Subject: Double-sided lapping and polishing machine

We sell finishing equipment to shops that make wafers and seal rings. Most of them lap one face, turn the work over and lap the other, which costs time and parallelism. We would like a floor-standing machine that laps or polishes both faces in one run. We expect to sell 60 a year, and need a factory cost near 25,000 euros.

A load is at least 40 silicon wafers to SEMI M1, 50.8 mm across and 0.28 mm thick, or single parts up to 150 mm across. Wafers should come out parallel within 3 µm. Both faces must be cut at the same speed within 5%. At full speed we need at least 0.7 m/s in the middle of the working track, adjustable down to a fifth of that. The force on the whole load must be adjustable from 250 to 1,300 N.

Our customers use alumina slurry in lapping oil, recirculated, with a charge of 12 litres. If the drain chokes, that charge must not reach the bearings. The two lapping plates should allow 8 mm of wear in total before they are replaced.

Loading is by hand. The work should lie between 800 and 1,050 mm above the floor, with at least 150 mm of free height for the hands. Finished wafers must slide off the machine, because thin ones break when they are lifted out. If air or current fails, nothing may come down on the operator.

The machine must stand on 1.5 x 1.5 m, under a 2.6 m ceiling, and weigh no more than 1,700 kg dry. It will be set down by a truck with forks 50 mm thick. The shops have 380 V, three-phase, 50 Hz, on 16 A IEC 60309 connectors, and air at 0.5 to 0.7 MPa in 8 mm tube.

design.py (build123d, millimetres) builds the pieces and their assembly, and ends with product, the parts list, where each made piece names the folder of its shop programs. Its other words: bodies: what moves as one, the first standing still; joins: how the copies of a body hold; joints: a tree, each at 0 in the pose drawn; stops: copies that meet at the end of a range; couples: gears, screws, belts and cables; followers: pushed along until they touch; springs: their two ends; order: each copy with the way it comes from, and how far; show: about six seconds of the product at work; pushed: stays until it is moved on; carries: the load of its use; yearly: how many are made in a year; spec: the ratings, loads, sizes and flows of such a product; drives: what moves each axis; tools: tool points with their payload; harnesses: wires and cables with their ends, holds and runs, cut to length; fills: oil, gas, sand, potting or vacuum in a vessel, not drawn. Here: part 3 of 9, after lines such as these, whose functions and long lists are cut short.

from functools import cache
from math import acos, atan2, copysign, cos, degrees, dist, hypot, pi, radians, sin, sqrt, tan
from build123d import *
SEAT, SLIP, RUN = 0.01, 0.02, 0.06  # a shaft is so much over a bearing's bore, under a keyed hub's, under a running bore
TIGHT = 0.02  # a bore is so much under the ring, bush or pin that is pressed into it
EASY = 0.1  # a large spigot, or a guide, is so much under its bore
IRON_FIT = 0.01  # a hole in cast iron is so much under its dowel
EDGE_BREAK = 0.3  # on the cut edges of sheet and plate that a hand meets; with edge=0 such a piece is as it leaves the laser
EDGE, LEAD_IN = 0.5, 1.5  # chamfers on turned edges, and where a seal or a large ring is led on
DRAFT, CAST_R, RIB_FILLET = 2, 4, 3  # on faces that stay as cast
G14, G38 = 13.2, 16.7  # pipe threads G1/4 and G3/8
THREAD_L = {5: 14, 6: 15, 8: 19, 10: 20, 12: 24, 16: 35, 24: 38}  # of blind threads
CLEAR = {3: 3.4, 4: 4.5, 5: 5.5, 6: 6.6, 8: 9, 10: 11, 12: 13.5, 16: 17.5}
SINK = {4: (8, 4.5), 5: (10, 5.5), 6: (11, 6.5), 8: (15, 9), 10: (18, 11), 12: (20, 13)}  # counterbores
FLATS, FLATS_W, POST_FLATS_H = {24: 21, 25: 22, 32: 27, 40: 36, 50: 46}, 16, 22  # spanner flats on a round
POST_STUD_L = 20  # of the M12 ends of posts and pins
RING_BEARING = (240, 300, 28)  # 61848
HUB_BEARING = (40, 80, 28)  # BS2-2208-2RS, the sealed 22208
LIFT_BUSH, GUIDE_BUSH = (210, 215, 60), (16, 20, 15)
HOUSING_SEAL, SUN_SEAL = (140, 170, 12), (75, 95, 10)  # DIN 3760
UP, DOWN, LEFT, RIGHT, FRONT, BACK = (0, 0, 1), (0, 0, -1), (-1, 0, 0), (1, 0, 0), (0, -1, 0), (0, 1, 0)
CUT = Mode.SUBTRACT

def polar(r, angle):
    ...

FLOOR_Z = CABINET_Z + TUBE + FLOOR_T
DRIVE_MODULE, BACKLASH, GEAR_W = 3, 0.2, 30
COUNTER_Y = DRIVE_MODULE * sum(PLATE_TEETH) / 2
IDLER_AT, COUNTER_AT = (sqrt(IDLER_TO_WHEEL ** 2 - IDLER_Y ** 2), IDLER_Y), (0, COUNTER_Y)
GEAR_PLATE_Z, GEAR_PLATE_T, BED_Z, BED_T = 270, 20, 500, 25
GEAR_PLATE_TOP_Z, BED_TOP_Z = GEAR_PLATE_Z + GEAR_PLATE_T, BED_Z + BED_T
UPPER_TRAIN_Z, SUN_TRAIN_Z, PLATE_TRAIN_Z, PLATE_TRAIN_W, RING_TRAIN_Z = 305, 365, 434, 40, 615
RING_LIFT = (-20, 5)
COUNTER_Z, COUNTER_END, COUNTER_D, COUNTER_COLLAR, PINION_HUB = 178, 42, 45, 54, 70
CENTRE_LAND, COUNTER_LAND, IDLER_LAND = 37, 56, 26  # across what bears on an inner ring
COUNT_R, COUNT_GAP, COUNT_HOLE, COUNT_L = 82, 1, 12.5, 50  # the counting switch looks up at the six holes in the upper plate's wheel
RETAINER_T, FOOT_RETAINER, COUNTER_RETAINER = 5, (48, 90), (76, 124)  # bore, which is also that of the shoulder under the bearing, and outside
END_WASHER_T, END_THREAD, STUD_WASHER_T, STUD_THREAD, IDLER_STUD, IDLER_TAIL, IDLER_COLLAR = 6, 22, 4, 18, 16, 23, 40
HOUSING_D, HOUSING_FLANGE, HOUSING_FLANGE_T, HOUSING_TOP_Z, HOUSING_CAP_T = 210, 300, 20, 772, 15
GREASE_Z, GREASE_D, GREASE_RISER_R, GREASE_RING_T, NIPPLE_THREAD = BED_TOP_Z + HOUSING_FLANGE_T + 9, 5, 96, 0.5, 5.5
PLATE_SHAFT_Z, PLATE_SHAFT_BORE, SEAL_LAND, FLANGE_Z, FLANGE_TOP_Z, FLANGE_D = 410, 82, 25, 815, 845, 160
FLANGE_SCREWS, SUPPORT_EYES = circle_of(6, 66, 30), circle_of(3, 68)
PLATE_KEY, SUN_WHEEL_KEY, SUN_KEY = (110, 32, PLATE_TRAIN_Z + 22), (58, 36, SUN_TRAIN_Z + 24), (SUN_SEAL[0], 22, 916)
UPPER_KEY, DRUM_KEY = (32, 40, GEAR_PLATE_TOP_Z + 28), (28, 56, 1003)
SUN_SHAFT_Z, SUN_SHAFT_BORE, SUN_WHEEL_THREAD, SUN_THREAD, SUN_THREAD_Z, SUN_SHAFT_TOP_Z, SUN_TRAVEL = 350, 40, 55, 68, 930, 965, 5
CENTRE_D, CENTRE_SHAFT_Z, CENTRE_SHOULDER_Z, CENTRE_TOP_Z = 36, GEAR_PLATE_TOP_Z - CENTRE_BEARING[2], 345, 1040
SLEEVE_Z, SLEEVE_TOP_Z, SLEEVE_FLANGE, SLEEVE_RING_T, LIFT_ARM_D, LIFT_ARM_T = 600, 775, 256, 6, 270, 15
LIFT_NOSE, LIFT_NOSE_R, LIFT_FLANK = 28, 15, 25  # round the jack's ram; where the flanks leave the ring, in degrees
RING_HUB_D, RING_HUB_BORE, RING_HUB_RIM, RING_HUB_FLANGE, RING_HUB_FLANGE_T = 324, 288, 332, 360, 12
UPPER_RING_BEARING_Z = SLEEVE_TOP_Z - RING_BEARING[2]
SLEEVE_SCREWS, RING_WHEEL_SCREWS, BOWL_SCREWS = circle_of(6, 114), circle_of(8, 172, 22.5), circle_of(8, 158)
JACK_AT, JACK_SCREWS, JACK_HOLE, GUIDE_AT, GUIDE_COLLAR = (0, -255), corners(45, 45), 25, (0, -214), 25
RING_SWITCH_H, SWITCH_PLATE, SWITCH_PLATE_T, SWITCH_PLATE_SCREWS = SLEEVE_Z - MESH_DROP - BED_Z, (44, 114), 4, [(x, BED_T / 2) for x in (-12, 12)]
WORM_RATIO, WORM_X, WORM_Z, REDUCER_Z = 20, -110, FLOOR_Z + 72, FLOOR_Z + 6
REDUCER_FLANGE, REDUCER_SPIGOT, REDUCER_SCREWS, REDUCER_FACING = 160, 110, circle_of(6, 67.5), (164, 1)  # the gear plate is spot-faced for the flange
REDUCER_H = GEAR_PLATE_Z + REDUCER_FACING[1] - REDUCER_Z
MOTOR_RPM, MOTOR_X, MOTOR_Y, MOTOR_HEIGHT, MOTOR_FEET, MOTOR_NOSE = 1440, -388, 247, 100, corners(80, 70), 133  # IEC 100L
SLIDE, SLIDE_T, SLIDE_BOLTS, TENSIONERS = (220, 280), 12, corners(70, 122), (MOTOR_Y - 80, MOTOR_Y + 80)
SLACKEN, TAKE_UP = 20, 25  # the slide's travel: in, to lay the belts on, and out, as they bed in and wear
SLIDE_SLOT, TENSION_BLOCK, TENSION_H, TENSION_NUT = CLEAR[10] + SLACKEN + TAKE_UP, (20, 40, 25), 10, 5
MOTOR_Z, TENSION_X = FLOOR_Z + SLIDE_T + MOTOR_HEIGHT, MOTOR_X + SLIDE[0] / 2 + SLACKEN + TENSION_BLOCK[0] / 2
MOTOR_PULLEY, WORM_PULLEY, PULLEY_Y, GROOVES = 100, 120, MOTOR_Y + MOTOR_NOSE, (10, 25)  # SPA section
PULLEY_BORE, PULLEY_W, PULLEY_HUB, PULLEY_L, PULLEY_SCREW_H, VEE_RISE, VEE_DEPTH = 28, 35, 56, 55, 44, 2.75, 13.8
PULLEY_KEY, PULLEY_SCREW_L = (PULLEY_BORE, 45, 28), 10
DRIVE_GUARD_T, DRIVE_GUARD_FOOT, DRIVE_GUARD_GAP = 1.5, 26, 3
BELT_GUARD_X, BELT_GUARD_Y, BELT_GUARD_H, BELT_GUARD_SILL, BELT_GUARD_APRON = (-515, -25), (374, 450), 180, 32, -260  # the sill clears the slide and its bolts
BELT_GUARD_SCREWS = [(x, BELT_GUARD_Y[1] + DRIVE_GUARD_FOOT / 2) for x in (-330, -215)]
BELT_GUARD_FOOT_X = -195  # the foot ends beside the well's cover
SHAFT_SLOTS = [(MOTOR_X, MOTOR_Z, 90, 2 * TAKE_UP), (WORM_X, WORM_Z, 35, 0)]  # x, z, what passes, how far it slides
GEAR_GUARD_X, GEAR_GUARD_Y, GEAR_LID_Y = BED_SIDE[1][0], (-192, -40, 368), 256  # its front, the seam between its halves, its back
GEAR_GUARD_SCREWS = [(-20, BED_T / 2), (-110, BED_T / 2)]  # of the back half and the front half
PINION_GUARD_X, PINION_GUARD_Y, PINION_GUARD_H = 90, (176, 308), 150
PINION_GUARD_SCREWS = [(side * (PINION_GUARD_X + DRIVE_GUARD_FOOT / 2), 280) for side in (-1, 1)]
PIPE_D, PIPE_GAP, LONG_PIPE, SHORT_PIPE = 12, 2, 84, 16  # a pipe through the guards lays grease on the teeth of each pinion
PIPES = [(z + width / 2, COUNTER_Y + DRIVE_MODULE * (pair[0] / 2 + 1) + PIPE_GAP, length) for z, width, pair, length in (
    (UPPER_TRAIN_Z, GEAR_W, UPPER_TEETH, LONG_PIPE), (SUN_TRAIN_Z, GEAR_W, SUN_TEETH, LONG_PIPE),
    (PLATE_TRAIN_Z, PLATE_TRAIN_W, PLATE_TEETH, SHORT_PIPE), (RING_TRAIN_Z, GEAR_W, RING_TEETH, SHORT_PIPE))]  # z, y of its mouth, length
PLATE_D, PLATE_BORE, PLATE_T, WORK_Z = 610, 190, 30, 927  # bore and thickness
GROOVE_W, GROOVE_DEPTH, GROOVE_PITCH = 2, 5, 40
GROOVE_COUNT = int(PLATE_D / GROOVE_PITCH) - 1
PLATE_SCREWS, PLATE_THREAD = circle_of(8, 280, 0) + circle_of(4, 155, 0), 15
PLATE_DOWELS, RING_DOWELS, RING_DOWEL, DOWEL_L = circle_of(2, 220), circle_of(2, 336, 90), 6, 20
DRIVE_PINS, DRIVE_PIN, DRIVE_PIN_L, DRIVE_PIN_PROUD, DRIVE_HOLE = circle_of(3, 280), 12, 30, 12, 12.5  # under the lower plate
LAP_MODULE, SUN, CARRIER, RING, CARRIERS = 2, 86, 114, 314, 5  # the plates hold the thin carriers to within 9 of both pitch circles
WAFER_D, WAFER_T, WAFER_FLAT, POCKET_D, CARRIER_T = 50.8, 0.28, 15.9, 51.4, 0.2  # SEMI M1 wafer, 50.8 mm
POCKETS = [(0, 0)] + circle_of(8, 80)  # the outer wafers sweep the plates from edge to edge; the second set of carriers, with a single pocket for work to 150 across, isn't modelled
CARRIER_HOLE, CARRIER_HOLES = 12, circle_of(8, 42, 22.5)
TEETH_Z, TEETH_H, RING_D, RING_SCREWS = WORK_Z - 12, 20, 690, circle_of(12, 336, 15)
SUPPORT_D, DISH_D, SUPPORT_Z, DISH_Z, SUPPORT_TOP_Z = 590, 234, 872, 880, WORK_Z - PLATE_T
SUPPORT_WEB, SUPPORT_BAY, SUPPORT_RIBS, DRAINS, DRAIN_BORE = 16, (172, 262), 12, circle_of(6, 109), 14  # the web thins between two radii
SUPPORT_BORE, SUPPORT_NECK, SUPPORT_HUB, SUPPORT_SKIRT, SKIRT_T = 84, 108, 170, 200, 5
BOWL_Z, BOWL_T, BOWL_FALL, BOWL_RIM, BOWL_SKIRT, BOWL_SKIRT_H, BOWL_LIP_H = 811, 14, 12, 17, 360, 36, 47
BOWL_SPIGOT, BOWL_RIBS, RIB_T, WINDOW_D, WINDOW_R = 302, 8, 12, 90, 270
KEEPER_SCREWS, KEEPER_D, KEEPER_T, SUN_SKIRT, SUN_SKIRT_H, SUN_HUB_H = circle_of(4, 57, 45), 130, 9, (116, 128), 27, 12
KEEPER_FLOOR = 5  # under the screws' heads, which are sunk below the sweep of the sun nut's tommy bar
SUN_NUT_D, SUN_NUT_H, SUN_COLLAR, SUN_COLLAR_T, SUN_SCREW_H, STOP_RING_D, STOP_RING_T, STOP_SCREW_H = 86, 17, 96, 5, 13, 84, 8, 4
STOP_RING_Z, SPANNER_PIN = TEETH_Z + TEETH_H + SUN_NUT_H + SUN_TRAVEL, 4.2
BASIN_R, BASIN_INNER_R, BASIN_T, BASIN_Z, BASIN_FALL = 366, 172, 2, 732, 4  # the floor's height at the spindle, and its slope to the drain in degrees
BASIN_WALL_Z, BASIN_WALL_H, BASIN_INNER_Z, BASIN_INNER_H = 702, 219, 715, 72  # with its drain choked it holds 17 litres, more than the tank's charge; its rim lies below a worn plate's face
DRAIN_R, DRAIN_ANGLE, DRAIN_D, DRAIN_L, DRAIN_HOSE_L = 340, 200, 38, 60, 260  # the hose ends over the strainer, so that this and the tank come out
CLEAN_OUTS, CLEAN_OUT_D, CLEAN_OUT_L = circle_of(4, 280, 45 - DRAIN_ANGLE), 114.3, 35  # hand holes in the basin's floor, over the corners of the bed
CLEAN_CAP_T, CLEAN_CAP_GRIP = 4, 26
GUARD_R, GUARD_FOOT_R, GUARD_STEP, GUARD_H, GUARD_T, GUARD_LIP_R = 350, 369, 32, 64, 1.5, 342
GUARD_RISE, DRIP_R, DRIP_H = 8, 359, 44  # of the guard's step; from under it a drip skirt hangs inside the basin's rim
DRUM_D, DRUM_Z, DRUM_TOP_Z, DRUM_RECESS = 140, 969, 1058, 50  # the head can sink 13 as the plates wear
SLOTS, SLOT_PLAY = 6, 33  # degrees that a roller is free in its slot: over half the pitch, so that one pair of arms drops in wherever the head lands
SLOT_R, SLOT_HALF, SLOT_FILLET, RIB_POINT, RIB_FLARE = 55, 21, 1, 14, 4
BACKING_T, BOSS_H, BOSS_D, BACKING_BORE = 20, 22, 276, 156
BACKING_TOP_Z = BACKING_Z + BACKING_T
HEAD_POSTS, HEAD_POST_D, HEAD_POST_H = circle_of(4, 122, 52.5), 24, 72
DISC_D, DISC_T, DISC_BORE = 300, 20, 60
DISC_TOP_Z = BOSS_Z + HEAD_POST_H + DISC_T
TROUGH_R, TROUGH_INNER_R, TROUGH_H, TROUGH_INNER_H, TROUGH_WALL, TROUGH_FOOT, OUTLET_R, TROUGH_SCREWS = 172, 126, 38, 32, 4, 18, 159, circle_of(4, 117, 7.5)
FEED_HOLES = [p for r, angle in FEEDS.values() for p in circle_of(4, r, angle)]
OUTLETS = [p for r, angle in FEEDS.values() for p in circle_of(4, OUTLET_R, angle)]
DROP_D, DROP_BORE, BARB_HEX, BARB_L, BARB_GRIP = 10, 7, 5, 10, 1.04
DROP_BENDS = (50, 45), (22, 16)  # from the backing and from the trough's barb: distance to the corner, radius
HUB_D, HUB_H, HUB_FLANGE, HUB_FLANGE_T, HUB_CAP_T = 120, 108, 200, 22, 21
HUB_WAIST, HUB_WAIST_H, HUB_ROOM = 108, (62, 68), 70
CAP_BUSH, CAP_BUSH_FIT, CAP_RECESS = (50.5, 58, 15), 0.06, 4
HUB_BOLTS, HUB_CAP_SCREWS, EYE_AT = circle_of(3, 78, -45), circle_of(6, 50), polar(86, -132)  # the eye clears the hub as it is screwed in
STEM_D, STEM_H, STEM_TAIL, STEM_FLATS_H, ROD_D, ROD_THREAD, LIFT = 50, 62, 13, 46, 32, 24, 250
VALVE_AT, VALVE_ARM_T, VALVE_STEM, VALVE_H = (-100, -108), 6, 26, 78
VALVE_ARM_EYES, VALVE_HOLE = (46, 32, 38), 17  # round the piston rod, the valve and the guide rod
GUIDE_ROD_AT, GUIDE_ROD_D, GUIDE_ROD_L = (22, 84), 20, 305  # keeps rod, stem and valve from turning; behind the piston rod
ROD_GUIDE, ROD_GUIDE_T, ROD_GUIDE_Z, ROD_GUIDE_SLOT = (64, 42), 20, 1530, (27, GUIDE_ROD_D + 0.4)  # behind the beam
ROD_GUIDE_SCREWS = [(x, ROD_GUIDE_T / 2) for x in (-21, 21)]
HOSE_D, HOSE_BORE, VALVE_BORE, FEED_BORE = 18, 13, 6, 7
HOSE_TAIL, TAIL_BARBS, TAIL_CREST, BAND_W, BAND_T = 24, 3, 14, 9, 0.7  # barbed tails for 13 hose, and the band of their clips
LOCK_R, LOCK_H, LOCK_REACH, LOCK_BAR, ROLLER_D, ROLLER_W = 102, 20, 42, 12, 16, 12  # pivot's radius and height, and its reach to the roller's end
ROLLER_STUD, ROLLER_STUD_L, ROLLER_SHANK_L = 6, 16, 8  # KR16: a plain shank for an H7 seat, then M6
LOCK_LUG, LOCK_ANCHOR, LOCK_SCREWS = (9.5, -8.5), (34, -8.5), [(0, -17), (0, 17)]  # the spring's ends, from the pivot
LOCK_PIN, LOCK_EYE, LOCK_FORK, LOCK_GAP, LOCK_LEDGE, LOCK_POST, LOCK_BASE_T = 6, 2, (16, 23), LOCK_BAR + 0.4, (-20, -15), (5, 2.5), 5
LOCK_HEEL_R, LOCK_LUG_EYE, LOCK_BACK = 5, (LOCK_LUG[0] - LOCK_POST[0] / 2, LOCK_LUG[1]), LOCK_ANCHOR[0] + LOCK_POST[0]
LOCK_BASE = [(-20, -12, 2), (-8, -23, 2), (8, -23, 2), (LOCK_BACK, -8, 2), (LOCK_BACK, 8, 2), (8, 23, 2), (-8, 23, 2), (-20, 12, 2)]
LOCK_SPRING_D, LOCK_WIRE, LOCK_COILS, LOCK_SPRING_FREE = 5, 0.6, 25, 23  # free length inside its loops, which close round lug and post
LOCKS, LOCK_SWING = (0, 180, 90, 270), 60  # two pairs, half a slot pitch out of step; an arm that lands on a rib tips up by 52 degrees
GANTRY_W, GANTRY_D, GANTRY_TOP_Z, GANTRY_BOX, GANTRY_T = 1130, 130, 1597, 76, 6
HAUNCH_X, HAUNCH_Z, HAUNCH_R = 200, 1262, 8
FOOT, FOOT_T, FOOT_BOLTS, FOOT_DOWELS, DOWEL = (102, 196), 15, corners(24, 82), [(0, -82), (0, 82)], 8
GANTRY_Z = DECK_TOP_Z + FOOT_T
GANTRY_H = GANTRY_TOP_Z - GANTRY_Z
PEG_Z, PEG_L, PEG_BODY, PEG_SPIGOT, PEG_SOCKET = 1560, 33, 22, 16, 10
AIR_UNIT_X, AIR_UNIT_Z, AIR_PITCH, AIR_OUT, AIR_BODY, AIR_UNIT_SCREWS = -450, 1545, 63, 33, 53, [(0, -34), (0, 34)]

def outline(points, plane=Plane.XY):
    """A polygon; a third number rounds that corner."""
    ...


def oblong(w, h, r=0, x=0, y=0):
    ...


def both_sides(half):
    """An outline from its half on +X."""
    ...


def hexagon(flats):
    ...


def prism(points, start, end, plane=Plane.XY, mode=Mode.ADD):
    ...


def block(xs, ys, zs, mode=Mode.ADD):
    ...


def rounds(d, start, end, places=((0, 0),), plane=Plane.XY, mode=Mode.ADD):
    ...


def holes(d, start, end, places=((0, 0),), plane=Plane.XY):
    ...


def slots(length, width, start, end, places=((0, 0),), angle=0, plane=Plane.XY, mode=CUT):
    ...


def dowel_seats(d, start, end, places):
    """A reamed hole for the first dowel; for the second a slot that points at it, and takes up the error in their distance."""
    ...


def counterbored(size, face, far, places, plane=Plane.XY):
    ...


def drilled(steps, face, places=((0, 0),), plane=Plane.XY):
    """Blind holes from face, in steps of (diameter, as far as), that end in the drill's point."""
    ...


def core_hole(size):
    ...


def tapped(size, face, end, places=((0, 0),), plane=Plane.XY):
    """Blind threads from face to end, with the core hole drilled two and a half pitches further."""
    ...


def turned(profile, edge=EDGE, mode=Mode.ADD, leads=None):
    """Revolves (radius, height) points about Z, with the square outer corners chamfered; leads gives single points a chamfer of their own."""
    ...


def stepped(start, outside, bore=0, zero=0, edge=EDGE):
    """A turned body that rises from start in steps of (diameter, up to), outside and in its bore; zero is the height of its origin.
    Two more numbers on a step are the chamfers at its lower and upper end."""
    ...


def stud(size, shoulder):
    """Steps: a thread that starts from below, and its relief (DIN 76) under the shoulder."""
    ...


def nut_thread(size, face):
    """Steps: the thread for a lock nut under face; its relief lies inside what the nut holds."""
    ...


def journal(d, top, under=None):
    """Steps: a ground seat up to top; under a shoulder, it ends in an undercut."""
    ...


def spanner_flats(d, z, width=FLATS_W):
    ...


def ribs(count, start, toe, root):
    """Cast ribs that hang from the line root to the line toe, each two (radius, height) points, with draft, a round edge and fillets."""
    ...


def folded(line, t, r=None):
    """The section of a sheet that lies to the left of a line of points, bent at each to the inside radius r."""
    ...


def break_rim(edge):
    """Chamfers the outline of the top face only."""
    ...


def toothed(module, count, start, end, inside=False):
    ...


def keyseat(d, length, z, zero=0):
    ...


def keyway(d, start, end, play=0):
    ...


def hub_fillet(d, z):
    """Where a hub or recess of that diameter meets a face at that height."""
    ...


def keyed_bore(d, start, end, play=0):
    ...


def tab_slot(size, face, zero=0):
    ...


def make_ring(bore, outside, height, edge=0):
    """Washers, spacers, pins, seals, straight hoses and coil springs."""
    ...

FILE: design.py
def make_lift_arm():
    with BuildPart() as part:
        rounds(LIFT_ARM_D, 0, LIFT_ARM_T)
        prism(both_sides([(LIFT_NOSE, JACK_AT[1] - LIFT_NOSE, LIFT_NOSE_R), polar(LIFT_ARM_D / 2, -LIFT_FLANK)]), 0, LIFT_ARM_T)
        holes(HOUSING_D + 2, 0, LIFT_ARM_T)
        counterbored(6, 0, LIFT_ARM_T, SLEEVE_SCREWS)
        holes(GUIDE_BUSH[1], 0, LIFT_ARM_T, [GUIDE_AT])
        holes(CLEAR[12], 0, LIFT_ARM_T, [JACK_AT])
    return part.part


def make_guide_pin():
    """Keeps the lift arm from turning; its collar and the washer on its top end the travel."""
    low, top = SLEEVE_Z - LIFT_ARM_T + RING_LIFT[0] - BED_TOP_Z, SLEEVE_Z + RING_LIFT[1] - BED_TOP_Z
    with BuildPart() as part:
        stepped(-POST_STUD_L, [*stud(12, 0), (GUIDE_COLLAR, low), (GUIDE_BUSH[0] - EASY, top)])
        tapped(8, top, top - STUD_THREAD)
        spanner_flats(GUIDE_COLLAR, POST_FLATS_H)
    return part.part


def make_switch_plate():
    """Stands on the bed's front edge, and holds the ring switch before the lift arm."""
    with BuildPart() as part:
        prism(oblong(*SWITCH_PLATE, 5, 0, SWITCH_PLATE[1] / 2), 0, SWITCH_PLATE_T)
        holes(CLEAR[6], 0, SWITCH_PLATE_T, SWITCH_PLATE_SCREWS)
        holes(COUNT_HOLE, 0, SWITCH_PLATE_T, [(0, RING_SWITCH_H)])
    return part.part


def make_ring_hub():
    seat, width = RING_BEARING[1] - TIGHT, RING_BEARING[2]
    top, flange = BOWL_Z - RING_TRAIN_Z, GEAR_W + RING_HUB_FLANGE_T
    with BuildPart() as part:
        stepped(0, [*journal(RING_HUB_D - EASY, GEAR_W, under=True), (RING_HUB_FLANGE, flange), (RING_HUB_RIM, top)],
                [(seat, width, LEAD_IN, 0), (RING_HUB_BORE, UPPER_RING_BEARING_Z - RING_TRAIN_Z), (seat, SLEEVE_TOP_Z - RING_TRAIN_Z + 1, 0, 1), (BOWL_SPIGOT, top)])
        holes(CLEAR[6], GEAR_W, flange, RING_WHEEL_SCREWS)
        tapped(8, top, top - THREAD_L[8], BOWL_SCREWS)
    return part.part


def make_jack():
    """Hangs under the bed, which is z = 0."""
    with BuildPart() as part:
        prism(oblong(110, 110, 8), -14, 0)
        prism(oblong(76, 84, 10), -80, -14)
        rounds(36, -135, -80)
        rounds(50, 38, 60, [(-10, -52)], Plane.YZ)
        rounds(76, 60, 190, [(-10, -52)], Plane.YZ)
        block((90, 150), (-68, -40), (-74, -30))
        holes(20, -130, 0)
        holes(8, -14, 0, JACK_SCREWS)
    return part.part


def make_jack_ram():
    shoulder = SLEEVE_Z - LIFT_ARM_T - BED_Z
    with BuildPart() as part:
        stepped(-100, [(20 - RUN, shoulder), (12, shoulder + 30)])
    return part.part


def make_reducer():
    """Hangs by the spigot of its output flange in the gear plate, clear of the floor. Origin: the lower end of the output's axis."""
    worm = [(WORM_X, WORM_Z - REDUCER_Z)]
    with BuildPart() as part:
        stepped(0, [(130, 8), (226, 124), (REDUCER_FLANGE, REDUCER_H, 0, 1), (REDUCER_SPIGOT - SLIP, REDUCER_H + 4, 0, EDGE)], edge=4)
        prism(oblong(104, 112, 14, *worm[0]), -105, 105, Plane.XZ)
        rounds(90, -120, 120, worm, Plane.XZ)
        for z in range(28, 114, 19):
            block((WORM_X - 60, WORM_X - 50), (-95, 95), (z - 2, z + 2))
        rounds(20, 124, 136, [(68, 68)])  # filler and breather
        prism([(x, y + 90) for x, y in hexagon(19)], 3, 8)  # drain plug
        holes(60, 0, REDUCER_H + 4)
        holes(188, 43.9, 88.1)
        holes(35, -120, 100, worm, Plane.XZ)
        holes(10, REDUCER_H - THREAD_L[10], REDUCER_H, REDUCER_SCREWS)
    return part.part


def make_reducer_output():
    with BuildPart() as part:
        stepped(0, [(60 - RUN, 44), (184, 88), (60 - RUN, 142)])
        keyed_bore(COUNTER_END, 0, 142)
    return part.part


def drive_shaft_end(inner):
    """A 28 x 60 shaft end with its key seat; the shoulder is z = 0."""
    stepped(-inner, [(35 - RUN, 0), (PULLEY_BORE, 60)])
    keyseat(*PULLEY_KEY)


def make_reducer_input():
    with BuildPart() as part:
        drive_shaft_end(PULLEY_Y - COUNTER_Y + 98)
    return part.part


def make_motor():
    """Origin: between the feet, on their underside; the shaft points along +Y."""
    axis = [(0, MOTOR_HEIGHT)]
    with BuildPart() as part:
        rounds(160, -MOTOR_NOSE + 18, 110, axis, Plane.XZ)
        rounds(90, -MOTOR_NOSE + 3, 0, axis, Plane.XZ)
        rounds(192, 105, 195, axis, Plane.XZ)
        fillet(part.edges().group_by(Axis.Y)[0], 20)
        with Locations(*[Pos(0, 0, MOTOR_HEIGHT) * Rot(0, angle, 0) * Pos(0, 0, 86) for angle in range(-90, 91, 15)]):
            Box(3, 200, 20)
        for side in (-1, 1):
            prism([(side * 45, 0), (side * 98, 0), (side * 98, 14), (side * 60, 14), (side * 55, 50), (side * 45, 50)], -88, 88, Plane.XZ)
        prism(oblong(104, 104, 8, 0, 35), MOTOR_HEIGHT + 60, MOTOR_HEIGHT + 145)
        holes(35, -MOTOR_NOSE, 100, axis, Plane.XZ)
        holes(99, -66, 66, axis, Plane.XZ)
        holes(12, 0, 14, MOTOR_FEET)
    return part.part


def make_motor_shaft():
    with BuildPart() as part:
        drive_shaft_end(MOTOR_NOSE + 98)
        rounds(98, -MOTOR_NOSE - 65, -MOTOR_NOSE + 65)
    return part.part


def make_motor_slide():
    with BuildPart() as part:
        prism(oblong(*SLIDE, 8), 0, SLIDE_T)
        holes(10, 0, SLIDE_T, MOTOR_FEET)
        slots(SLIDE_SLOT, CLEAR[10], 0, SLIDE_T, [(x + (TAKE_UP - SLACKEN) / 2, y) for x, y in SLIDE_BOLTS])
    return part.part


def make_tension_block():
    length, width, height = TENSION_BLOCK
    with BuildPart() as part:
        prism(oblong(length, width), 0, height)
        holes(10, -length / 2, length / 2, [(0, TENSION_H)], Plane.YZ)
    return part.part


def vee(pitch_r, z, depth):
    """An SPA section, 11 wide at the pitch line, as (radius, height) points."""
    slope, top = tan(radians(17)), VEE_RISE
    return [(pitch_r + rise, z + side * (5.5 + rise * slope)) for rise, side in ((top, -1), (top - depth, -1), (top - depth, 1), (top, 1))]


def make_pulley(pitch_d):
    rim, hub = pitch_d / 2 + VEE_RISE, PULLEY_HUB / 2
    with BuildPart() as part:
        turned([(0, 0), (rim, 0), *[p for z in GROOVES for p in vee(pitch_d / 2, z, VEE_DEPTH)], (rim, PULLEY_W), (hub, PULLEY_W), (hub, PULLEY_L), (0, PULLEY_L)])
        keyed_bore(PULLEY_BORE, 0, PULLEY_L)
        holes(6, PULLEY_BORE / 2, hub, [(0, PULLEY_SCREW_H)], Plane.YZ)
    return part.part


def make_motor_pulley():
    return make_pulley(MOTOR_PULLEY)


def make_worm_pulley():
    return make_pulley(WORM_PULLEY)


def make_belt():
    """The worm's pulley is at the origin, the motor's on +X."""
    span, large, small = hypot(MOTOR_X - WORM_X, MOTOR_Z - WORM_Z), WORM_PULLEY / 2, MOTOR_PULLEY / 2
    leave = degrees(acos((large - small) / span))
    with BuildPart() as part:
        revolve(Rot(0, 0, leave) * outline(vee(large, 0, 10), Plane.XZ), Axis.Z, 360 - 2 * leave)
        for side in (-1, 1):
            extrude(Rot(0, 0, side * leave) * outline(vee(large, 0, 10), Plane.XZ), span * sin(radians(leave)), dir=polar(1, side * (leave - 90)))
        revolve(Pos(span, 0) * Rot(0, 0, -leave) * outline(vee(small, 0, 10), Plane.XZ), Axis((span, 0, 0), UP), 2 * leave)
    return part.part


def make_belt_guard():
    """Back, top, ends and foot from one sheet; z = 0 is the floor plate."""
    (left, right), (front, back), h, t = BELT_GUARD_X, BELT_GUARD_Y, BELT_GUARD_H, DRIVE_GUARD_T
    with BuildPart() as part:
        prism(folded([(front, h - t), (back - t, h - t), (back - t, 0), (back + DRIVE_GUARD_FOOT, 0)], t), left + 2 * t, right - 2 * t, Plane.YZ)
        prism(folded([(right, front), (right, back), (left, back), (left, front)], t), 2 * t, h - 2 * t)
        block((BELT_GUARD_FOOT_X, right), (front, back + DRIVE_GUARD_FOOT), (0, 2 * t), CUT)
        holes(CLEAR[6], 0, t, BELT_GUARD_SCREWS)
    return part.part


def make_belt_guard_front():
    """Its slots drop over the motor's nose and the worm's shaft. y = 0 is the floor plate."""
    (left, right), start, sill, gap, h = BELT_GUARD_X, BELT_GUARD_APRON, BELT_GUARD_SILL, DRIVE_GUARD_GAP, BELT_GUARD_H
    with BuildPart() as part:
        prism([(left, sill), (start, sill, 3), (start, gap, 3), (right, gap), (right, h, 3), (left, h, 3)], 0, DRIVE_GUARD_T)
        for x, z, d, travel in SHAFT_SLOTS:
            prism(oblong(d + 2 * gap + travel, d + 2 * (z - FLOOR_Z + gap), d / 2, x), 0, DRIVE_GUARD_T, mode=CUT)
    return part.part


def make_gear_guard():
    """Hangs round the back of the trains from the top of the bed, which is z = 0."""
    half, (front, seam, back), (y, z) = GEAR_GUARD_X, GEAR_GUARD_Y, GEAR_GUARD_SCREWS[0]
    with BuildPart() as part:
        prism(folded([(-half, seam), (-half, back), (half, back), (half, seam)], DRIVE_GUARD_T), GEAR_PLATE_TOP_Z - BED_TOP_Z, 0)
        holes(CLEAR[6], -2 * half, 2 * half, [(y, z - BED_T)], Plane.YZ)
        holes(PIPE_D + 0.2, -2 * back, 0, [(0, height - BED_TOP_Z) for height, mouth, length in PIPES[:-1]], Plane.XZ)
    return part.part


def make_gear_guard_front():
    """Shuts the trains off from the slurry tank. It passes under the bed, behind the jack."""
    half, (front, seam, back), (y, z) = GEAR_GUARD_X, GEAR_GUARD_Y, GEAR_GUARD_SCREWS[1]
    with BuildPart() as part:
        prism(folded([(half, seam - 1), (half, front), (-half, front), (-half, seam - 1)], DRIVE_GUARD_T), GEAR_PLATE_TOP_Z - BED_TOP_Z, 0)
        block((-2 * half, 2 * half), (2 * front, front + 12), (-BED_T, 0), CUT)
        holes(CLEAR[6], -2 * half, 2 * half, [(y, z - BED_T)], Plane.YZ)
    return part.part


def grease_pipe(length):
    stepped(0, [(PIPE_D, length)], [(GREASE_D, length - NIPPLE_THREAD), (6, length)], edge=0)


def make_long_grease_pipe():
    with BuildPart() as part:
        grease_pipe(LONG_PIPE)
    return part.part


def make_short_grease_pipe():
    with BuildPart() as part:
        grease_pipe(SHORT_PIPE)
    return part.part


def make_gear_guard_lid():
    half, back = GEAR_GUARD_X + DRIVE_GUARD_T, GEAR_GUARD_Y[2] + DRIVE_GUARD_T
    with BuildPart() as part:
        prism(both_sides([(half, GEAR_LID_Y), (half, back, 2 * DRIVE_GUARD_T)]), 0, DRIVE_GUARD_T)
        holes(COUNTER_RETAINER[1] + DRIVE_GUARD_GAP, 0, DRIVE_GUARD_T, [COUNTER_AT])
        holes(CLEAR[6], 0, DRIVE_GUARD_T, PINION_GUARD_SCREWS)
    return part.part


def make_pinion_guard():
    """A hood over the ring's pinion, as far as the wheel."""
    half, (front, back), h, t = PINION_GUARD_X, PINION_GUARD_Y, PINION_GUARD_H, DRIVE_GUARD_T
    wall, toe = half - t, half + DRIVE_GUARD_FOOT
    with BuildPart() as part:
        prism(folded([(-toe, 0), (-wall, 0), (-wall, h - t), (wall, h - t), (wall, 0), (toe, 0)], t), 2 * t - back, -front, Plane.XZ)
        prism(folded([(back, DRIVE_GUARD_GAP), (back, h), (front, h)], t), t - wall, wall - t, Plane.YZ)
        holes(CLEAR[6], 0, t, PINION_GUARD_SCREWS)
        holes(PIPE_D + 0.2, -back, t - back, [(0, PIPES[-1][0] - BED_TOP_Z - t)], Plane.XZ)
    return part.part


# ======== Plates, planetary set and basin

def lapping_plate():
    """The grooved face is on top."""
    stepped(0, [(PLATE_D, PLATE_T)], PLATE_BORE, edge=0)
    for angle in (0, 90):
        with Locations(Pos(0, 0, PLATE_T) * Rot(0, 0, angle)):
            with GridLocations(GROOVE_PITCH, 1, GROOVE_COUNT, 1):
                Box(GROOVE_W, PLATE_D + 2, 2 * GROOVE_DEPTH, mode=CUT)


def make_lower_plate():
    """Lies on its support by its weight, over three drive pins. With the head up, hooks under its rim lift it off over sun gear and drum."""
    with BuildPart() as part:
        lapping_plate()
        drilled([(DRIVE_HOLE, DRIVE_PIN_PROUD + 2)], 0, DRIVE_PINS)
    return part.part


def make_upper_plate():
    """Lies turned over about X."""
    with BuildPart() as part:
        lapping_plate()
        tapped(10, 0, PLATE_THREAD, PLATE_SCREWS)
        dowel_seats(DOWEL, 0, DOWEL_L / 2 + 1, PLATE_DOWELS)
        holes(FEED_BORE, 0, PLATE_T, [(x, -y) for x, y in FEED_HOLES])
    return part.part


def support_body():
    """z = 0 lies on the shaft's flange. The ribbed underside stays as cast."""
    under, dish, top = (z - FLANGE_TOP_Z for z in (SUPPORT_Z, DISH_Z, SUPPORT_TOP_Z))
    bore, seal, neck, spigot, hub, skirt, r = (d / 2 for d in (SUPPORT_BORE, SUN_SEAL[1], SUPPORT_NECK, FLANGE_D, SUPPORT_HUB, SUPPORT_SKIRT, SUPPORT_D))
    (near, far), web, lip = SUPPORT_BAY, top - SUPPORT_WEB, top - 2
    turned([(bore, 0), (spigot, 0), (spigot, -5), (hub, -5), (hub, under), (skirt - SKIRT_T, under), (skirt - SKIRT_T, -10), (skirt, -10), (skirt + 1.5, under, CAST_R),
            (near, under, CAST_R), (near + 9, web, CAST_R), (far - 9, web, CAST_R), (far, under, CAST_R), (r, under), (r, top),
            (DISH_D / 2, top), (DISH_D / 2, dish), (neck, dish), (neck, lip), (seal, lip), (seal, lip - SUN_SEAL[2]), (bore, lip - SUN_SEAL[2])])
    ribs(SUPPORT_RIBS, 180 / SUPPORT_RIBS, [(skirt - 2, -2), (far + 4, under + 4)], [(skirt - 2, dish - 2), (far + 4, top - 2)])


def make_plate_support():
    """Slurry from the plate's bore leaves the dish outside the skirt."""
    under, dish, top = (z - FLANGE_TOP_Z for z in (SUPPORT_Z, DISH_Z, SUPPORT_TOP_Z))
    with BuildPart() as part:
        support_body()
        counterbored(10, dish, 0, FLANGE_SCREWS)
        holes(DRAIN_BORE, under - CAST_R, dish, DRAINS)
        holes(DRIVE_PIN - IRON_FIT, top + DRIVE_PIN_PROUD - DRIVE_PIN_L, top, DRIVE_PINS)
        tapped(12, dish, dish - THREAD_L[12], SUPPORT_EYES)  # for lifting eyes
    return part.part

def bowl_body():
    """z = 0 lies on the ring hub. The floor falls outward to its windows, and stays as cast with its ribs."""
    top, r, spigot, skirt, lip = TEETH_Z - BOWL_Z, RING_D / 2, (BOWL_SPIGOT - EASY) / 2, BOWL_SKIRT / 2, (SUPPORT_HUB + SKIRT_T) / 2
    lean = top * tan(radians(1.5))
    turned([(lip, 0), (spigot - 10, 0), (spigot - 10, -3), (spigot, -3), (spigot, 0), (skirt, 0), (skirt, -BOWL_SKIRT_H), (skirt + 7, -BOWL_SKIRT_H), (skirt + 9, -1, CAST_R),
            (r - BOWL_RIM, -BOWL_FALL), (r, -BOWL_FALL), (r, top), (r - BOWL_RIM, top), (r - BOWL_RIM - lean, BOWL_T - BOWL_FALL, CAST_R), (skirt - 10, BOWL_T),
            (lip + SKIRT_T, BOWL_T), (lip + SKIRT_T, BOWL_LIP_H), (lip, BOWL_LIP_H)])
    ribs(BOWL_RIBS, 0, [(skirt + 3, 4 - BOWL_SKIRT_H), (r - 24, 2 - BOWL_FALL)], [(skirt + 3, BOWL_T / 2), (r - 24, BOWL_T - BOWL_FALL)])
    with BuildPart() as window:
        turned([(0, -BOWL_T), (WINDOW_D / 2 + 1, -BOWL_T), (WINDOW_D / 2, 0), (WINDOW_D / 2 + 1, BOWL_T), (0, BOWL_T)], 0)
    with PolarLocations(WINDOW_R, BOWL_RIBS, 180 / BOWL_RIBS):
        add(window.part, mode=CUT)


def make_ring_bowl():
    """Its lip rises inside the support's skirt, and its own skirt hangs outside the basin's inner wall. Slings go through the windows."""
    top = TEETH_Z - BOWL_Z
    with BuildPart() as part:
        bowl_body()
        holes(CLEAR[8], 0, BOWL_T, BOWL_SCREWS)
        tapped(6, top, top - THREAD_L[6], RING_SCREWS)
        holes(RING_DOWEL - IRON_FIT, top - DOWEL_L / 2, top, RING_DOWELS)
    return part.part


def make_ring_gear():
    with BuildPart() as part:
        stepped(0, [(RING_D, TEETH_H)])
        counterbored(6, TEETH_H, 0, RING_SCREWS)
        dowel_seats(RING_DOWEL, 0, TEETH_H, RING_DOWELS)
        toothed(LAP_MODULE, RING, 0, TEETH_H, inside=True)
    return part.part


def make_sun_gear():
    """Slides on its key; its skirt hangs over the neck of the plate support."""
    with BuildPart() as part:
        toothed(LAP_MODULE, SUN, 0, TEETH_H)
        stepped(-SUN_SKIRT_H, [(SUN_SKIRT[1], 1)], [(SUN_SKIRT[0], -SUN_HUB_H), (0, 1)])
        hub_fillet(SUN_SKIRT[1], 0)
        hub_fillet(SUN_SKIRT[0], -SUN_HUB_H)
        keyed_bore(SUN_KEY[0], -SUN_HUB_H, TEETH_H, RUN)
        tapped(5, TEETH_H, TEETH_H - 10, KEEPER_SCREWS)
    return part.part


def make_sun_nut():
    r = SUN_NUT_D / 2
    with BuildPart() as part:
        stepped(0, [(SUN_COLLAR, SUN_COLLAR_T), (SUN_NUT_D, SUN_NUT_H)], SUN_THREAD)
        holes(5, 0, r, [(0, SUN_SCREW_H)], Plane.YZ)
        for side in (-1, 1):
            drilled([(SPANNER_PIN, side * (r - 4))], side * r, [(0, SUN_SCREW_H)], Plane.XZ)
    return part.part


def make_sun_keeper():
    with BuildPart() as part:
        stepped(0, [(KEEPER_D, KEEPER_T)], [(SUN_COLLAR + 1, SUN_COLLAR_T + 0.1), (SUN_NUT_D + 1, KEEPER_T)])
        holes(CLEAR[5], 0, KEEPER_T, KEEPER_SCREWS)
        holes(SINK[5][0], KEEPER_FLOOR, KEEPER_T, KEEPER_SCREWS)
    return part.part


def make_stop_ring():
    """Ends the sun's rise; a set screw keeps it on the thread."""
    r = STOP_RING_D / 2
    with BuildPart() as part:
        stepped(0, [(STOP_RING_D, STOP_RING_T)], SUN_THREAD)
        holes(3, 0, r, [(0, STOP_SCREW_H)], Plane.YZ)
        for side in (-1, 1):
            drilled([(SPANNER_PIN, side * (r - 4))], side * r, [(0, STOP_RING_T / 2)], Plane.XZ)
    return part.part


def make_carrier():
    with BuildPart() as part:
        toothed(LAP_MODULE, CARRIER, 0, CARRIER_T)
        holes(POCKET_D, 0, CARRIER_T, POCKETS)  # wafer pocket 50.8
        holes(CARRIER_HOLE, 0, CARRIER_T, CARRIER_HOLES)  # slurry passes to the lower plate
    return part.part


def make_wafer():
    with BuildPart() as part:
        rounds(WAFER_D, 0, WAFER_T)
        block((-WAFER_D, -sqrt(WAFER_D ** 2 - WAFER_FLAT ** 2) / 2), (-WAFER_D, WAFER_D), (0, WAFER_T), CUT)
    return part.part


def drum_flank():
    """A rib's flank as seen along the roller that it drives, from below the drum to past the rib's point."""
    low, top, side = DRUM_Z - SUN_SHAFT_TOP_Z, DRUM_TOP_Z - SUN_SHAFT_TOP_Z, ROLLER_D / 2 + SLIP
    return [(side, low - RIB_POINT), (side, top - RIB_POINT), (side + 2 * RIB_FLARE, top + RIB_POINT)]


def make_drum():
    """z = 0 lies on the centre shaft's upper bearing. Wide slots run right through between narrow ribs, whose flanks lie along the rollers."""
    low, seat, top = DRUM_Z - SUN_SHAFT_TOP_Z, CENTRE_TOP_Z - SUN_SHAFT_TOP_Z, DRUM_TOP_Z - SUN_SHAFT_TOP_Z
    with BuildPart() as slot:
        prism(drum_flank() + [(-SLOT_HALF, top + RIB_POINT), (-SLOT_HALF, low - RIB_POINT)], SLOT_R, DRUM_D, Plane.YZ)
        fillet(slot.edges().group_by(Axis.X)[0], SLOT_FILLET)
        mirror(about=Plane.XZ.rotated((0, 0, -SLOT_PLAY / 2)))
    with BuildPart() as part:
        stepped(0, [(CENTRE_LAND, low), (DRUM_D, top)], [(DRUM_KEY[0], seat), (DRUM_RECESS, top)])
        hub_fillet(CENTRE_LAND, low)
        hub_fillet(DRUM_RECESS, seat)
        keyway(DRUM_KEY[0], 0, seat)
        with PolarLocations(0, SLOTS):
            add(slot.part, mode=CUT)
    return part.part


def make_basin_wall():
    return make_ring(2 * (BASIN_R - BASIN_T), 2 * BASIN_R, BASIN_WALL_H)


def make_basin_inner_wall():
    return make_ring(2 * BASIN_INNER_R, 2 * (BASIN_INNER_R + BASIN_T), BASIN_INNER_H)


def make_basin_floor():
    """Welded aslant between the two walls, with +X downhill. It is rinsed from above; sludge and shards are raked out from below, through its hand holes."""
    with BuildPart() as part:
        stepped(0, [(2 * (BASIN_R - BASIN_T) - RUN, BASIN_T)], 2 * (BASIN_INNER_R + BASIN_T) + 1.2, edge=0)
        holes(DRAIN_D - 2 * BASIN_T, 0, BASIN_T, [(DRAIN_R / cos(radians(BASIN_FALL)), 0)])
        holes(CLEAN_OUT_D - 2 * BASIN_T, 0, BASIN_T, CLEAN_OUTS)
    return part.part


def make_clean_out_stub():
    """With its cap it is a pot, in which grit and shards settle."""
    return make_ring(CLEAN_OUT_D - 2 * BASIN_T, CLEAN_OUT_D, CLEAN_OUT_L)


def make_clean_out_cap():
    with BuildPart() as part:
        stepped(-CLEAN_CAP_T, [(CLEAN_OUT_D + 2 * CLEAN_CAP_T, CLEAN_CAP_GRIP)], [(0, 0), (CLEAN_OUT_D, CLEAN_CAP_GRIP)], edge=1)
    return part.part


def make_drain_stub():
    """Hangs plumb from its mitred end at z = 0."""
    with BuildPart() as part:
        stepped(-DRAIN_L, [(DRAIN_D, DRAIN_D)], DRAIN_D - 2 * BASIN_T, edge=0)
        split(bisect_by=Plane.XY.rotated((0, BASIN_FALL, 0)), keep=Keep.BOTTOM)
    return part.part


def guard_section():
    return folded([(GUARD_FOOT_R, 0), (GUARD_FOOT_R, GUARD_STEP - GUARD_RISE / 2), (GUARD_R, GUARD_STEP + GUARD_RISE / 2), (GUARD_R, GUARD_H), (GUARD_LIP_R, GUARD_H)], GUARD_T, 4)


def make_splash_guard():
    """Stays on while the carriers are changed; the upper plate passes its rim with room for fingers."""
    with BuildPart() as part:
        turned(guard_section(), 0)
    return part.part


def make_drip_skirt():
    """Welded all round under the guard's step, it sheds what the guard catches into the basin."""
    return make_ring(2 * (DRIP_R - GUARD_T), 2 * DRIP_R, DRIP_H)


def make_guard_trim():
    """An edge strip over the guard's rim."""
    r, lip, h = GUARD_R, GUARD_LIP_R, GUARD_H
    with BuildPart() as part:
        turned([(r, h - 9), (r + 2, h - 9), (r + 2, h + 2, 6), (lip - 3, h + 2, 2), (lip - 3, h - 4, 2), (lip + 2, h - 4), (lip + 2, h - GUARD_T), (lip, h - GUARD_T), (lip, h), (r, h, 4 + GUARD_T)], 0)
    return part.part


# ======== Head

def make_backing():
    top = BACKING_T + BOSS_H
    with BuildPart() as part:
        turned([(BACKING_BORE / 2, 0), (PLATE_D / 2, 0), (PLATE_D / 2, BACKING_T, 4), (BOSS_D / 2 + 1, BACKING_T, 4), (BOSS_D / 2, top, 1), (BACKING_BORE / 2, top)])
        counterbored(10, BACKING_T, 0, PLATE_SCREWS)
        chamfer(part.edges(Select.LAST).filter_by(GeomType.CIRCLE).group_by(Axis.Z)[-1], EDGE)
        holes(DOWEL - IRON_FIT, 0, DOWEL_L / 2, PLATE_DOWELS)
        holes(FEED_BORE, 0, BACKING_T, FEED_HOLES)
        tapped(10, BACKING_T, BACKING_T - 10, FEED_HOLES)
        tapped(12, top, top - THREAD_L[12], HEAD_POSTS)
        tapped(6, top, top - THREAD_L[6], [polar(hypot(LOCK_R + x, y), angle + degrees(atan2(y, LOCK_R + x))) for angle in LOCKS for x, y in LOCK_SCREWS])
    return part.part


def make_head_post():
    with BuildPart() as part:
        stepped(-POST_STUD_L, [*stud(12, 0), (HEAD_POST_D, HEAD_POST_H)])
        tapped(10, HEAD_POST_H, HEAD_POST_H - END_THREAD)
        spanner_flats(HEAD_POST_D, POST_FLATS_H)
    return part.part


def make_suspension_disc():
    with BuildPart() as part:
        stepped(0, [(DISC_D, DISC_T)], DISC_BORE, edge=1)
        counterbored(10, DISC_T, 0, HEAD_POSTS)
        holes(16, 0, DISC_T, HUB_BOLTS)
        holes(core_hole(5), 0, DISC_T, TROUGH_SCREWS)
        holes(5, DISC_T - 10, DISC_T, TROUGH_SCREWS)
    return part.part


def make_trough():
    inner, wall = TROUGH_INNER_R, TROUGH_WALL
    with BuildPart() as part:
        turned([(inner - TROUGH_FOOT, 0), (TROUGH_R, 0), (TROUGH_R, TROUGH_H), (TROUGH_R - wall, TROUGH_H), (TROUGH_R - wall, 2 * wall, 3), (inner + wall, 2 * wall, 3),
                (inner + wall, TROUGH_INNER_H), (inner, TROUGH_INNER_H), (inner, wall), (inner - TROUGH_FOOT, wall)])
        holes(10, 0, 2 * wall, OUTLETS)
        holes(CLEAR[5], 0, wall, TROUGH_SCREWS)
    return part.part


def make_barb():
    with BuildPart() as part:
        stepped(-7, [(10, 0), (BARB_GRIP * DROP_BORE, BARB_HEX + BARB_L)], edge=0)
        prism(hexagon(12), 0, BARB_HEX)
        holes(5, -7, BARB_HEX + BARB_L)
    return part.part


def make_drop_tube(radius):
    """From a barb under the trough to one on the backing, which is z = 0."""
    top, ((rise, wide), (fall, tight)) = DISC_TOP_Z - BACKING_TOP_Z - BARB_HEX, DROP_BENDS
    knee, elbow = (radius, rise), (OUTLET_R, top - fall)
    between = tuple((a * tight + b * wide) / (wide + tight) for a, b in zip(knee, elbow))
    with BuildLine(Plane.XZ) as way:
        FilletPolyline((radius, BARB_HEX), knee, between, radius=wide)
        FilletPolyline(between, elbow, (OUTLET_R, top), radius=tight)
    with BuildPart() as part:
        with BuildSketch(Plane((radius, 0, BARB_HEX))):
            Circle(DROP_D / 2)
            Circle(DROP_BORE / 2, mode=CUT)
        sweep(path=way.line)
    return part.part


def make_hub():
    seat, width, (low, high) = (HUB_BEARING[1] - TIGHT) / 2, HUB_BEARING[2], HUB_WAIST_H
    r, spigot, waist, room = HUB_D / 2, (DISC_BORE - EASY) / 2, HUB_WAIST / 2, HUB_ROOM / 2
    with BuildPart() as part:
        turned([(0, -5), (spigot, -5), (spigot, 0), (HUB_FLANGE / 2, 0), (HUB_FLANGE / 2, HUB_FLANGE_T), (r + 2, HUB_FLANGE_T), (r + 2, low - 8, 6), (waist, low), (waist, high), (r, high),
                (r, HUB_H), (seat, HUB_H), (seat, HUB_H - width), (room, HUB_H - width), (room, HUB_FLANGE_T), (0, HUB_FLANGE_T)], 1)
        holes(CLEAR[16], 0, HUB_FLANGE_T, HUB_BOLTS)
        holes(10, 0, HUB_FLANGE_T, [EYE_AT])
        tapped(8, HUB_H, HUB_H - THREAD_L[8], HUB_CAP_SCREWS)
    return part.part


def make_hub_cap():
    with BuildPart() as part:
        stepped(0, [(HUB_D, HUB_CAP_T)], [(HUB_ROOM, CAP_RECESS), (CAP_BUSH[1], CAP_RECESS + CAP_BUSH[2], EDGE, 0), (STEM_D + 3, HUB_CAP_T, 0, EDGE)], edge=1.5)
        counterbored(8, HUB_CAP_T, 0, HUB_CAP_SCREWS)
    return part.part


def make_cap_bush():
    """Runs clear of the stem. When the chain takes the head by its eye, it stops the tilt at 0.4 degrees, inside what the bearing's seals allow."""
    bore, outside, length = CAP_BUSH
    return make_ring(bore, outside + CAP_BUSH_FIT, length, EDGE)


def make_stem():
    """z = 0 is the shoulder on the hub's bearing."""
    bore, outside, width = HUB_BEARING
    with BuildPart() as part:
        stepped(-width - STEM_TAIL, [*nut_thread(bore, -width), *journal(bore + SEAT, 0, under=True), (STEM_D, STEM_H)])
        tapped(ROD_THREAD, STEM_H, STEM_H - THREAD_L[ROD_THREAD])
        spanner_flats(STEM_D, STEM_FLATS_H)
        tab_slot(bore, -width)
    return part.part


def make_eye_bolt():
    with BuildPart() as part:
        stepped(-17, [(10, 0), (25, 7)])
        with Locations(Pos(0, 0, 24) * Rot(90, 0, 0)):
            Torus(17.5, 5)
    return part.part


def lock_gap():
    """The room for the arm, from the ledge out through the back of the fork."""
    half, back = LOCK_GAP / 2, LOCK_FORK[0]
    return [(back, half), (LOCK_LEDGE[1], half, 5.5), (LOCK_LEDGE[1], -half, 5.5), (back, -half)]


def make_lock_bracket():
    """Origin: the pivot; +X points away from the drum. The ledge in front stops the arm, the post behind holds the spring."""
    (length, width), base, ledge, post = LOCK_FORK, LOCK_BASE_T - LOCK_H, -LOCK_BAR / 2, LOCK_ANCHOR[0] + LOCK_POST[0] / 2
    with BuildPart() as part:
        prism(LOCK_BASE, -LOCK_H, base)
        prism(oblong(length, width), base, length / 2)
        block((LOCK_LEDGE[0], 0), (-width / 2, width / 2), (base, ledge))
        prism(lock_gap(), base, length / 2, mode=CUT)
        prism(oblong(*LOCK_POST, 0, post), base, ledge)
        holes(LOCK_PIN - TIGHT, -width, width, plane=Plane.XZ)
        holes(LOCK_EYE, -LOCK_POST[1], LOCK_POST[1], [(post, LOCK_ANCHOR[1])], Plane.XZ)
        holes(CLEAR[6], -LOCK_H, base, LOCK_SCREWS)  # for screws of grade 12.9, whose grip carries the upper plate's torque
    return part.part


def lock_bar_side():
    nose, half = ROLLER_W - LOCK_REACH, LOCK_BAR / 2
    return [(nose, -half), (half, -half, LOCK_HEEL_R), (half, half, LOCK_HEEL_R), (nose, half)]


def lock_arm_side():
    """The bar, with the lug raked back from its heel, so that the spring passes under the heel over the whole swing."""
    nose, half, (tail, low), lug = ROLLER_W - LOCK_REACH, LOCK_BAR / 2, LOCK_LUG, LOCK_POST[0]
    return [(nose, -half), (0, -half, 3), (tail - lug, low - lug / 2, 2.5), (tail, low - lug / 2, 1), (tail, low + 1, 1), (half, 2 - half, 3),
            (half, half, LOCK_HEEL_R), (nose, half)]


def make_lock_arm():
    nose, half = ROLLER_W - LOCK_REACH, LOCK_BAR / 2
    with BuildPart() as part:
        prism(lock_bar_side(), -half, half, Plane.XZ)
        prism(lock_arm_side(), -LOCK_POST[1] / 2, LOCK_POST[1] / 2, Plane.XZ)
        holes(LOCK_PIN + 0.1, -half, half, plane=Plane.XZ)
        holes(LOCK_EYE, -half, half, [LOCK_LUG_EYE], Plane.XZ)
        tapped(ROLLER_STUD, nose + ROLLER_SHANK_L, nose + ROLLER_STUD_L + 2, plane=Plane.YZ)
        holes(ROLLER_STUD, nose, nose + ROLLER_SHANK_L, plane=Plane.YZ)  # reamed for the shank
    return part.part


def make_lock_roller():
    with BuildPart() as part:
        stepped(-ROLLER_STUD_L, [(ROLLER_STUD, 0), (11, 1), (ROLLER_D, ROLLER_W)], edge=0)
    return part.part


def make_lock_spring():
    return make_ring(LOCK_SPRING_D - 2 * LOCK_WIRE, LOCK_SPRING_D, LOCK_ANCHOR[0] - LOCK_LUG[0])


def make_valve_arm():
    """Clamped between stem and rod nut; one leg carries the valve, the other the guide rod."""
    large, *eyes = VALVE_ARM_EYES
    with BuildPart() as part:
        rounds(large, 0, VALVE_ARM_T)
        for at, small, hole in zip((VALVE_AT, GUIDE_ROD_AT), eyes, (VALVE_HOLE, CLEAR[10])):
            heading, leave = degrees(atan2(at[1], at[0])), degrees(acos((large - small) / 2 / hypot(*at)))
            prism([(x + dx, y + dy) for (x, y), d, side in (((0, 0), large, -1), (at, small, -1), (at, small, 1), ((0, 0), large, 1))
                   for dx, dy in [polar(d / 2, heading + side * leave)]], 0, VALVE_ARM_T)
            rounds(small, 0, VALVE_ARM_T, [at])
            holes(hole, 0, VALVE_ARM_T, [at])
        holes(ROD_THREAD + 0.5, 0, VALVE_ARM_T)
    return part.part


def make_guide_rod():
    with BuildPart() as part:
        stepped(0, [(GUIDE_ROD_D, GUIDE_ROD_L, EDGE, LEAD_IN)])
        tapped(10, 0, END_THREAD)
    return part.part


def make_rod_guide():
    """y = 0 lies on the back of the beam. The slot holds the guide rod sideways only, so that the cylinder's flange can still be shifted."""
    width, depth = ROD_GUIDE
    with BuildPart() as part:
        prism(oblong(width, depth, 3, 0, depth / 2), 0, ROD_GUIDE_T)
        slots(*ROD_GUIDE_SLOT, 0, ROD_GUIDE_T, [(0, GUIDE_ROD_AT[1] - GANTRY_D / 2)], 90)
        holes(CLEAR[6], -depth, 0, ROD_GUIDE_SCREWS, Plane.XZ)
    return part.part


def hose_tail(start):
    """A plain neck and three barbs, from start upward."""
    root, pitch = HOSE_BORE / 2, HOSE_TAIL / (TAIL_BARBS + 1)
    barbs = [(r, start + pitch * (k + 1)) for k in range(TAIL_BARBS) for r in (root, TAIL_CREST / 2)]
    turned([(0, start), (root, start), *barbs, (root - EDGE, start + HOSE_TAIL), (0, start + HOSE_TAIL)], 0)


def make_slurry_valve():
    with BuildPart() as part:
        stepped(-34, [(BARB_GRIP * HOSE_BORE, -13), (G38, 0), (26, 44), (20, VALVE_H - HOSE_TAIL)])
        hose_tail(VALVE_H - HOSE_TAIL)
        for z in (0, 44):
            prism(hexagon(25), z, z + 10)
        rounds(16, 0, 19, [(0, VALVE_STEM)], Plane.XZ)
        holes(VALVE_BORE, -34, VALVE_H)
        holes(12, -8, 19, [(0, VALVE_STEM)], Plane.XZ)
    return part.part


def make_slurry_handle():
    """The plug, bored through, and its wing handle; Z is the stem."""
    with BuildPart() as part:
        stepped(-8, [(12 - RUN, 19), (22, 30)])
        slots(40, 15, 22, 34, mode=Mode.ADD)
        fillet(part.edges().group_by(Axis.Z)[-1], 3)
        holes(VALVE_BORE, -7, 7, plane=Plane.XZ)
    return part.part


# ======== Gantry and cylinder

def arch_opening():
    """The gantry's inner edge, from the left foot to the right."""
    post, soffit, knee = GANTRY_W / 2 - GANTRY_BOX, GANTRY_H - GANTRY_BOX, HAUNCH_Z - GANTRY_Z
    return [(-post, 0), (-post, knee), (-HAUNCH_X, soffit), (HAUNCH_X, soffit), (post, knee), (post, 0)]


def arch(edge):
    half = GANTRY_W / 2
    prism([(x, y, HAUNCH_R if y else 0) for x, y in arch_opening()] + [(half, 0), (half, GANTRY_H, 2), (-half, GANTRY_H, 2), (-half, 0)], -GANTRY_T, 0)
    break_rim(edge)  # the inner face's edges lie in the welds


def make_front_arch(edge=EDGE_BREAK):
    with BuildPart() as part:
        arch(edge)
        holes(6, -GANTRY_T, 0, [(AIR_UNIT_X + x, AIR_UNIT_Z - GANTRY_Z + z) for x, z in AIR_UNIT_SCREWS])
        holes(PEG_SPIGOT + 0.2, -GANTRY_T, 0, [(0, PEG_Z - GANTRY_Z)])
    return part.part
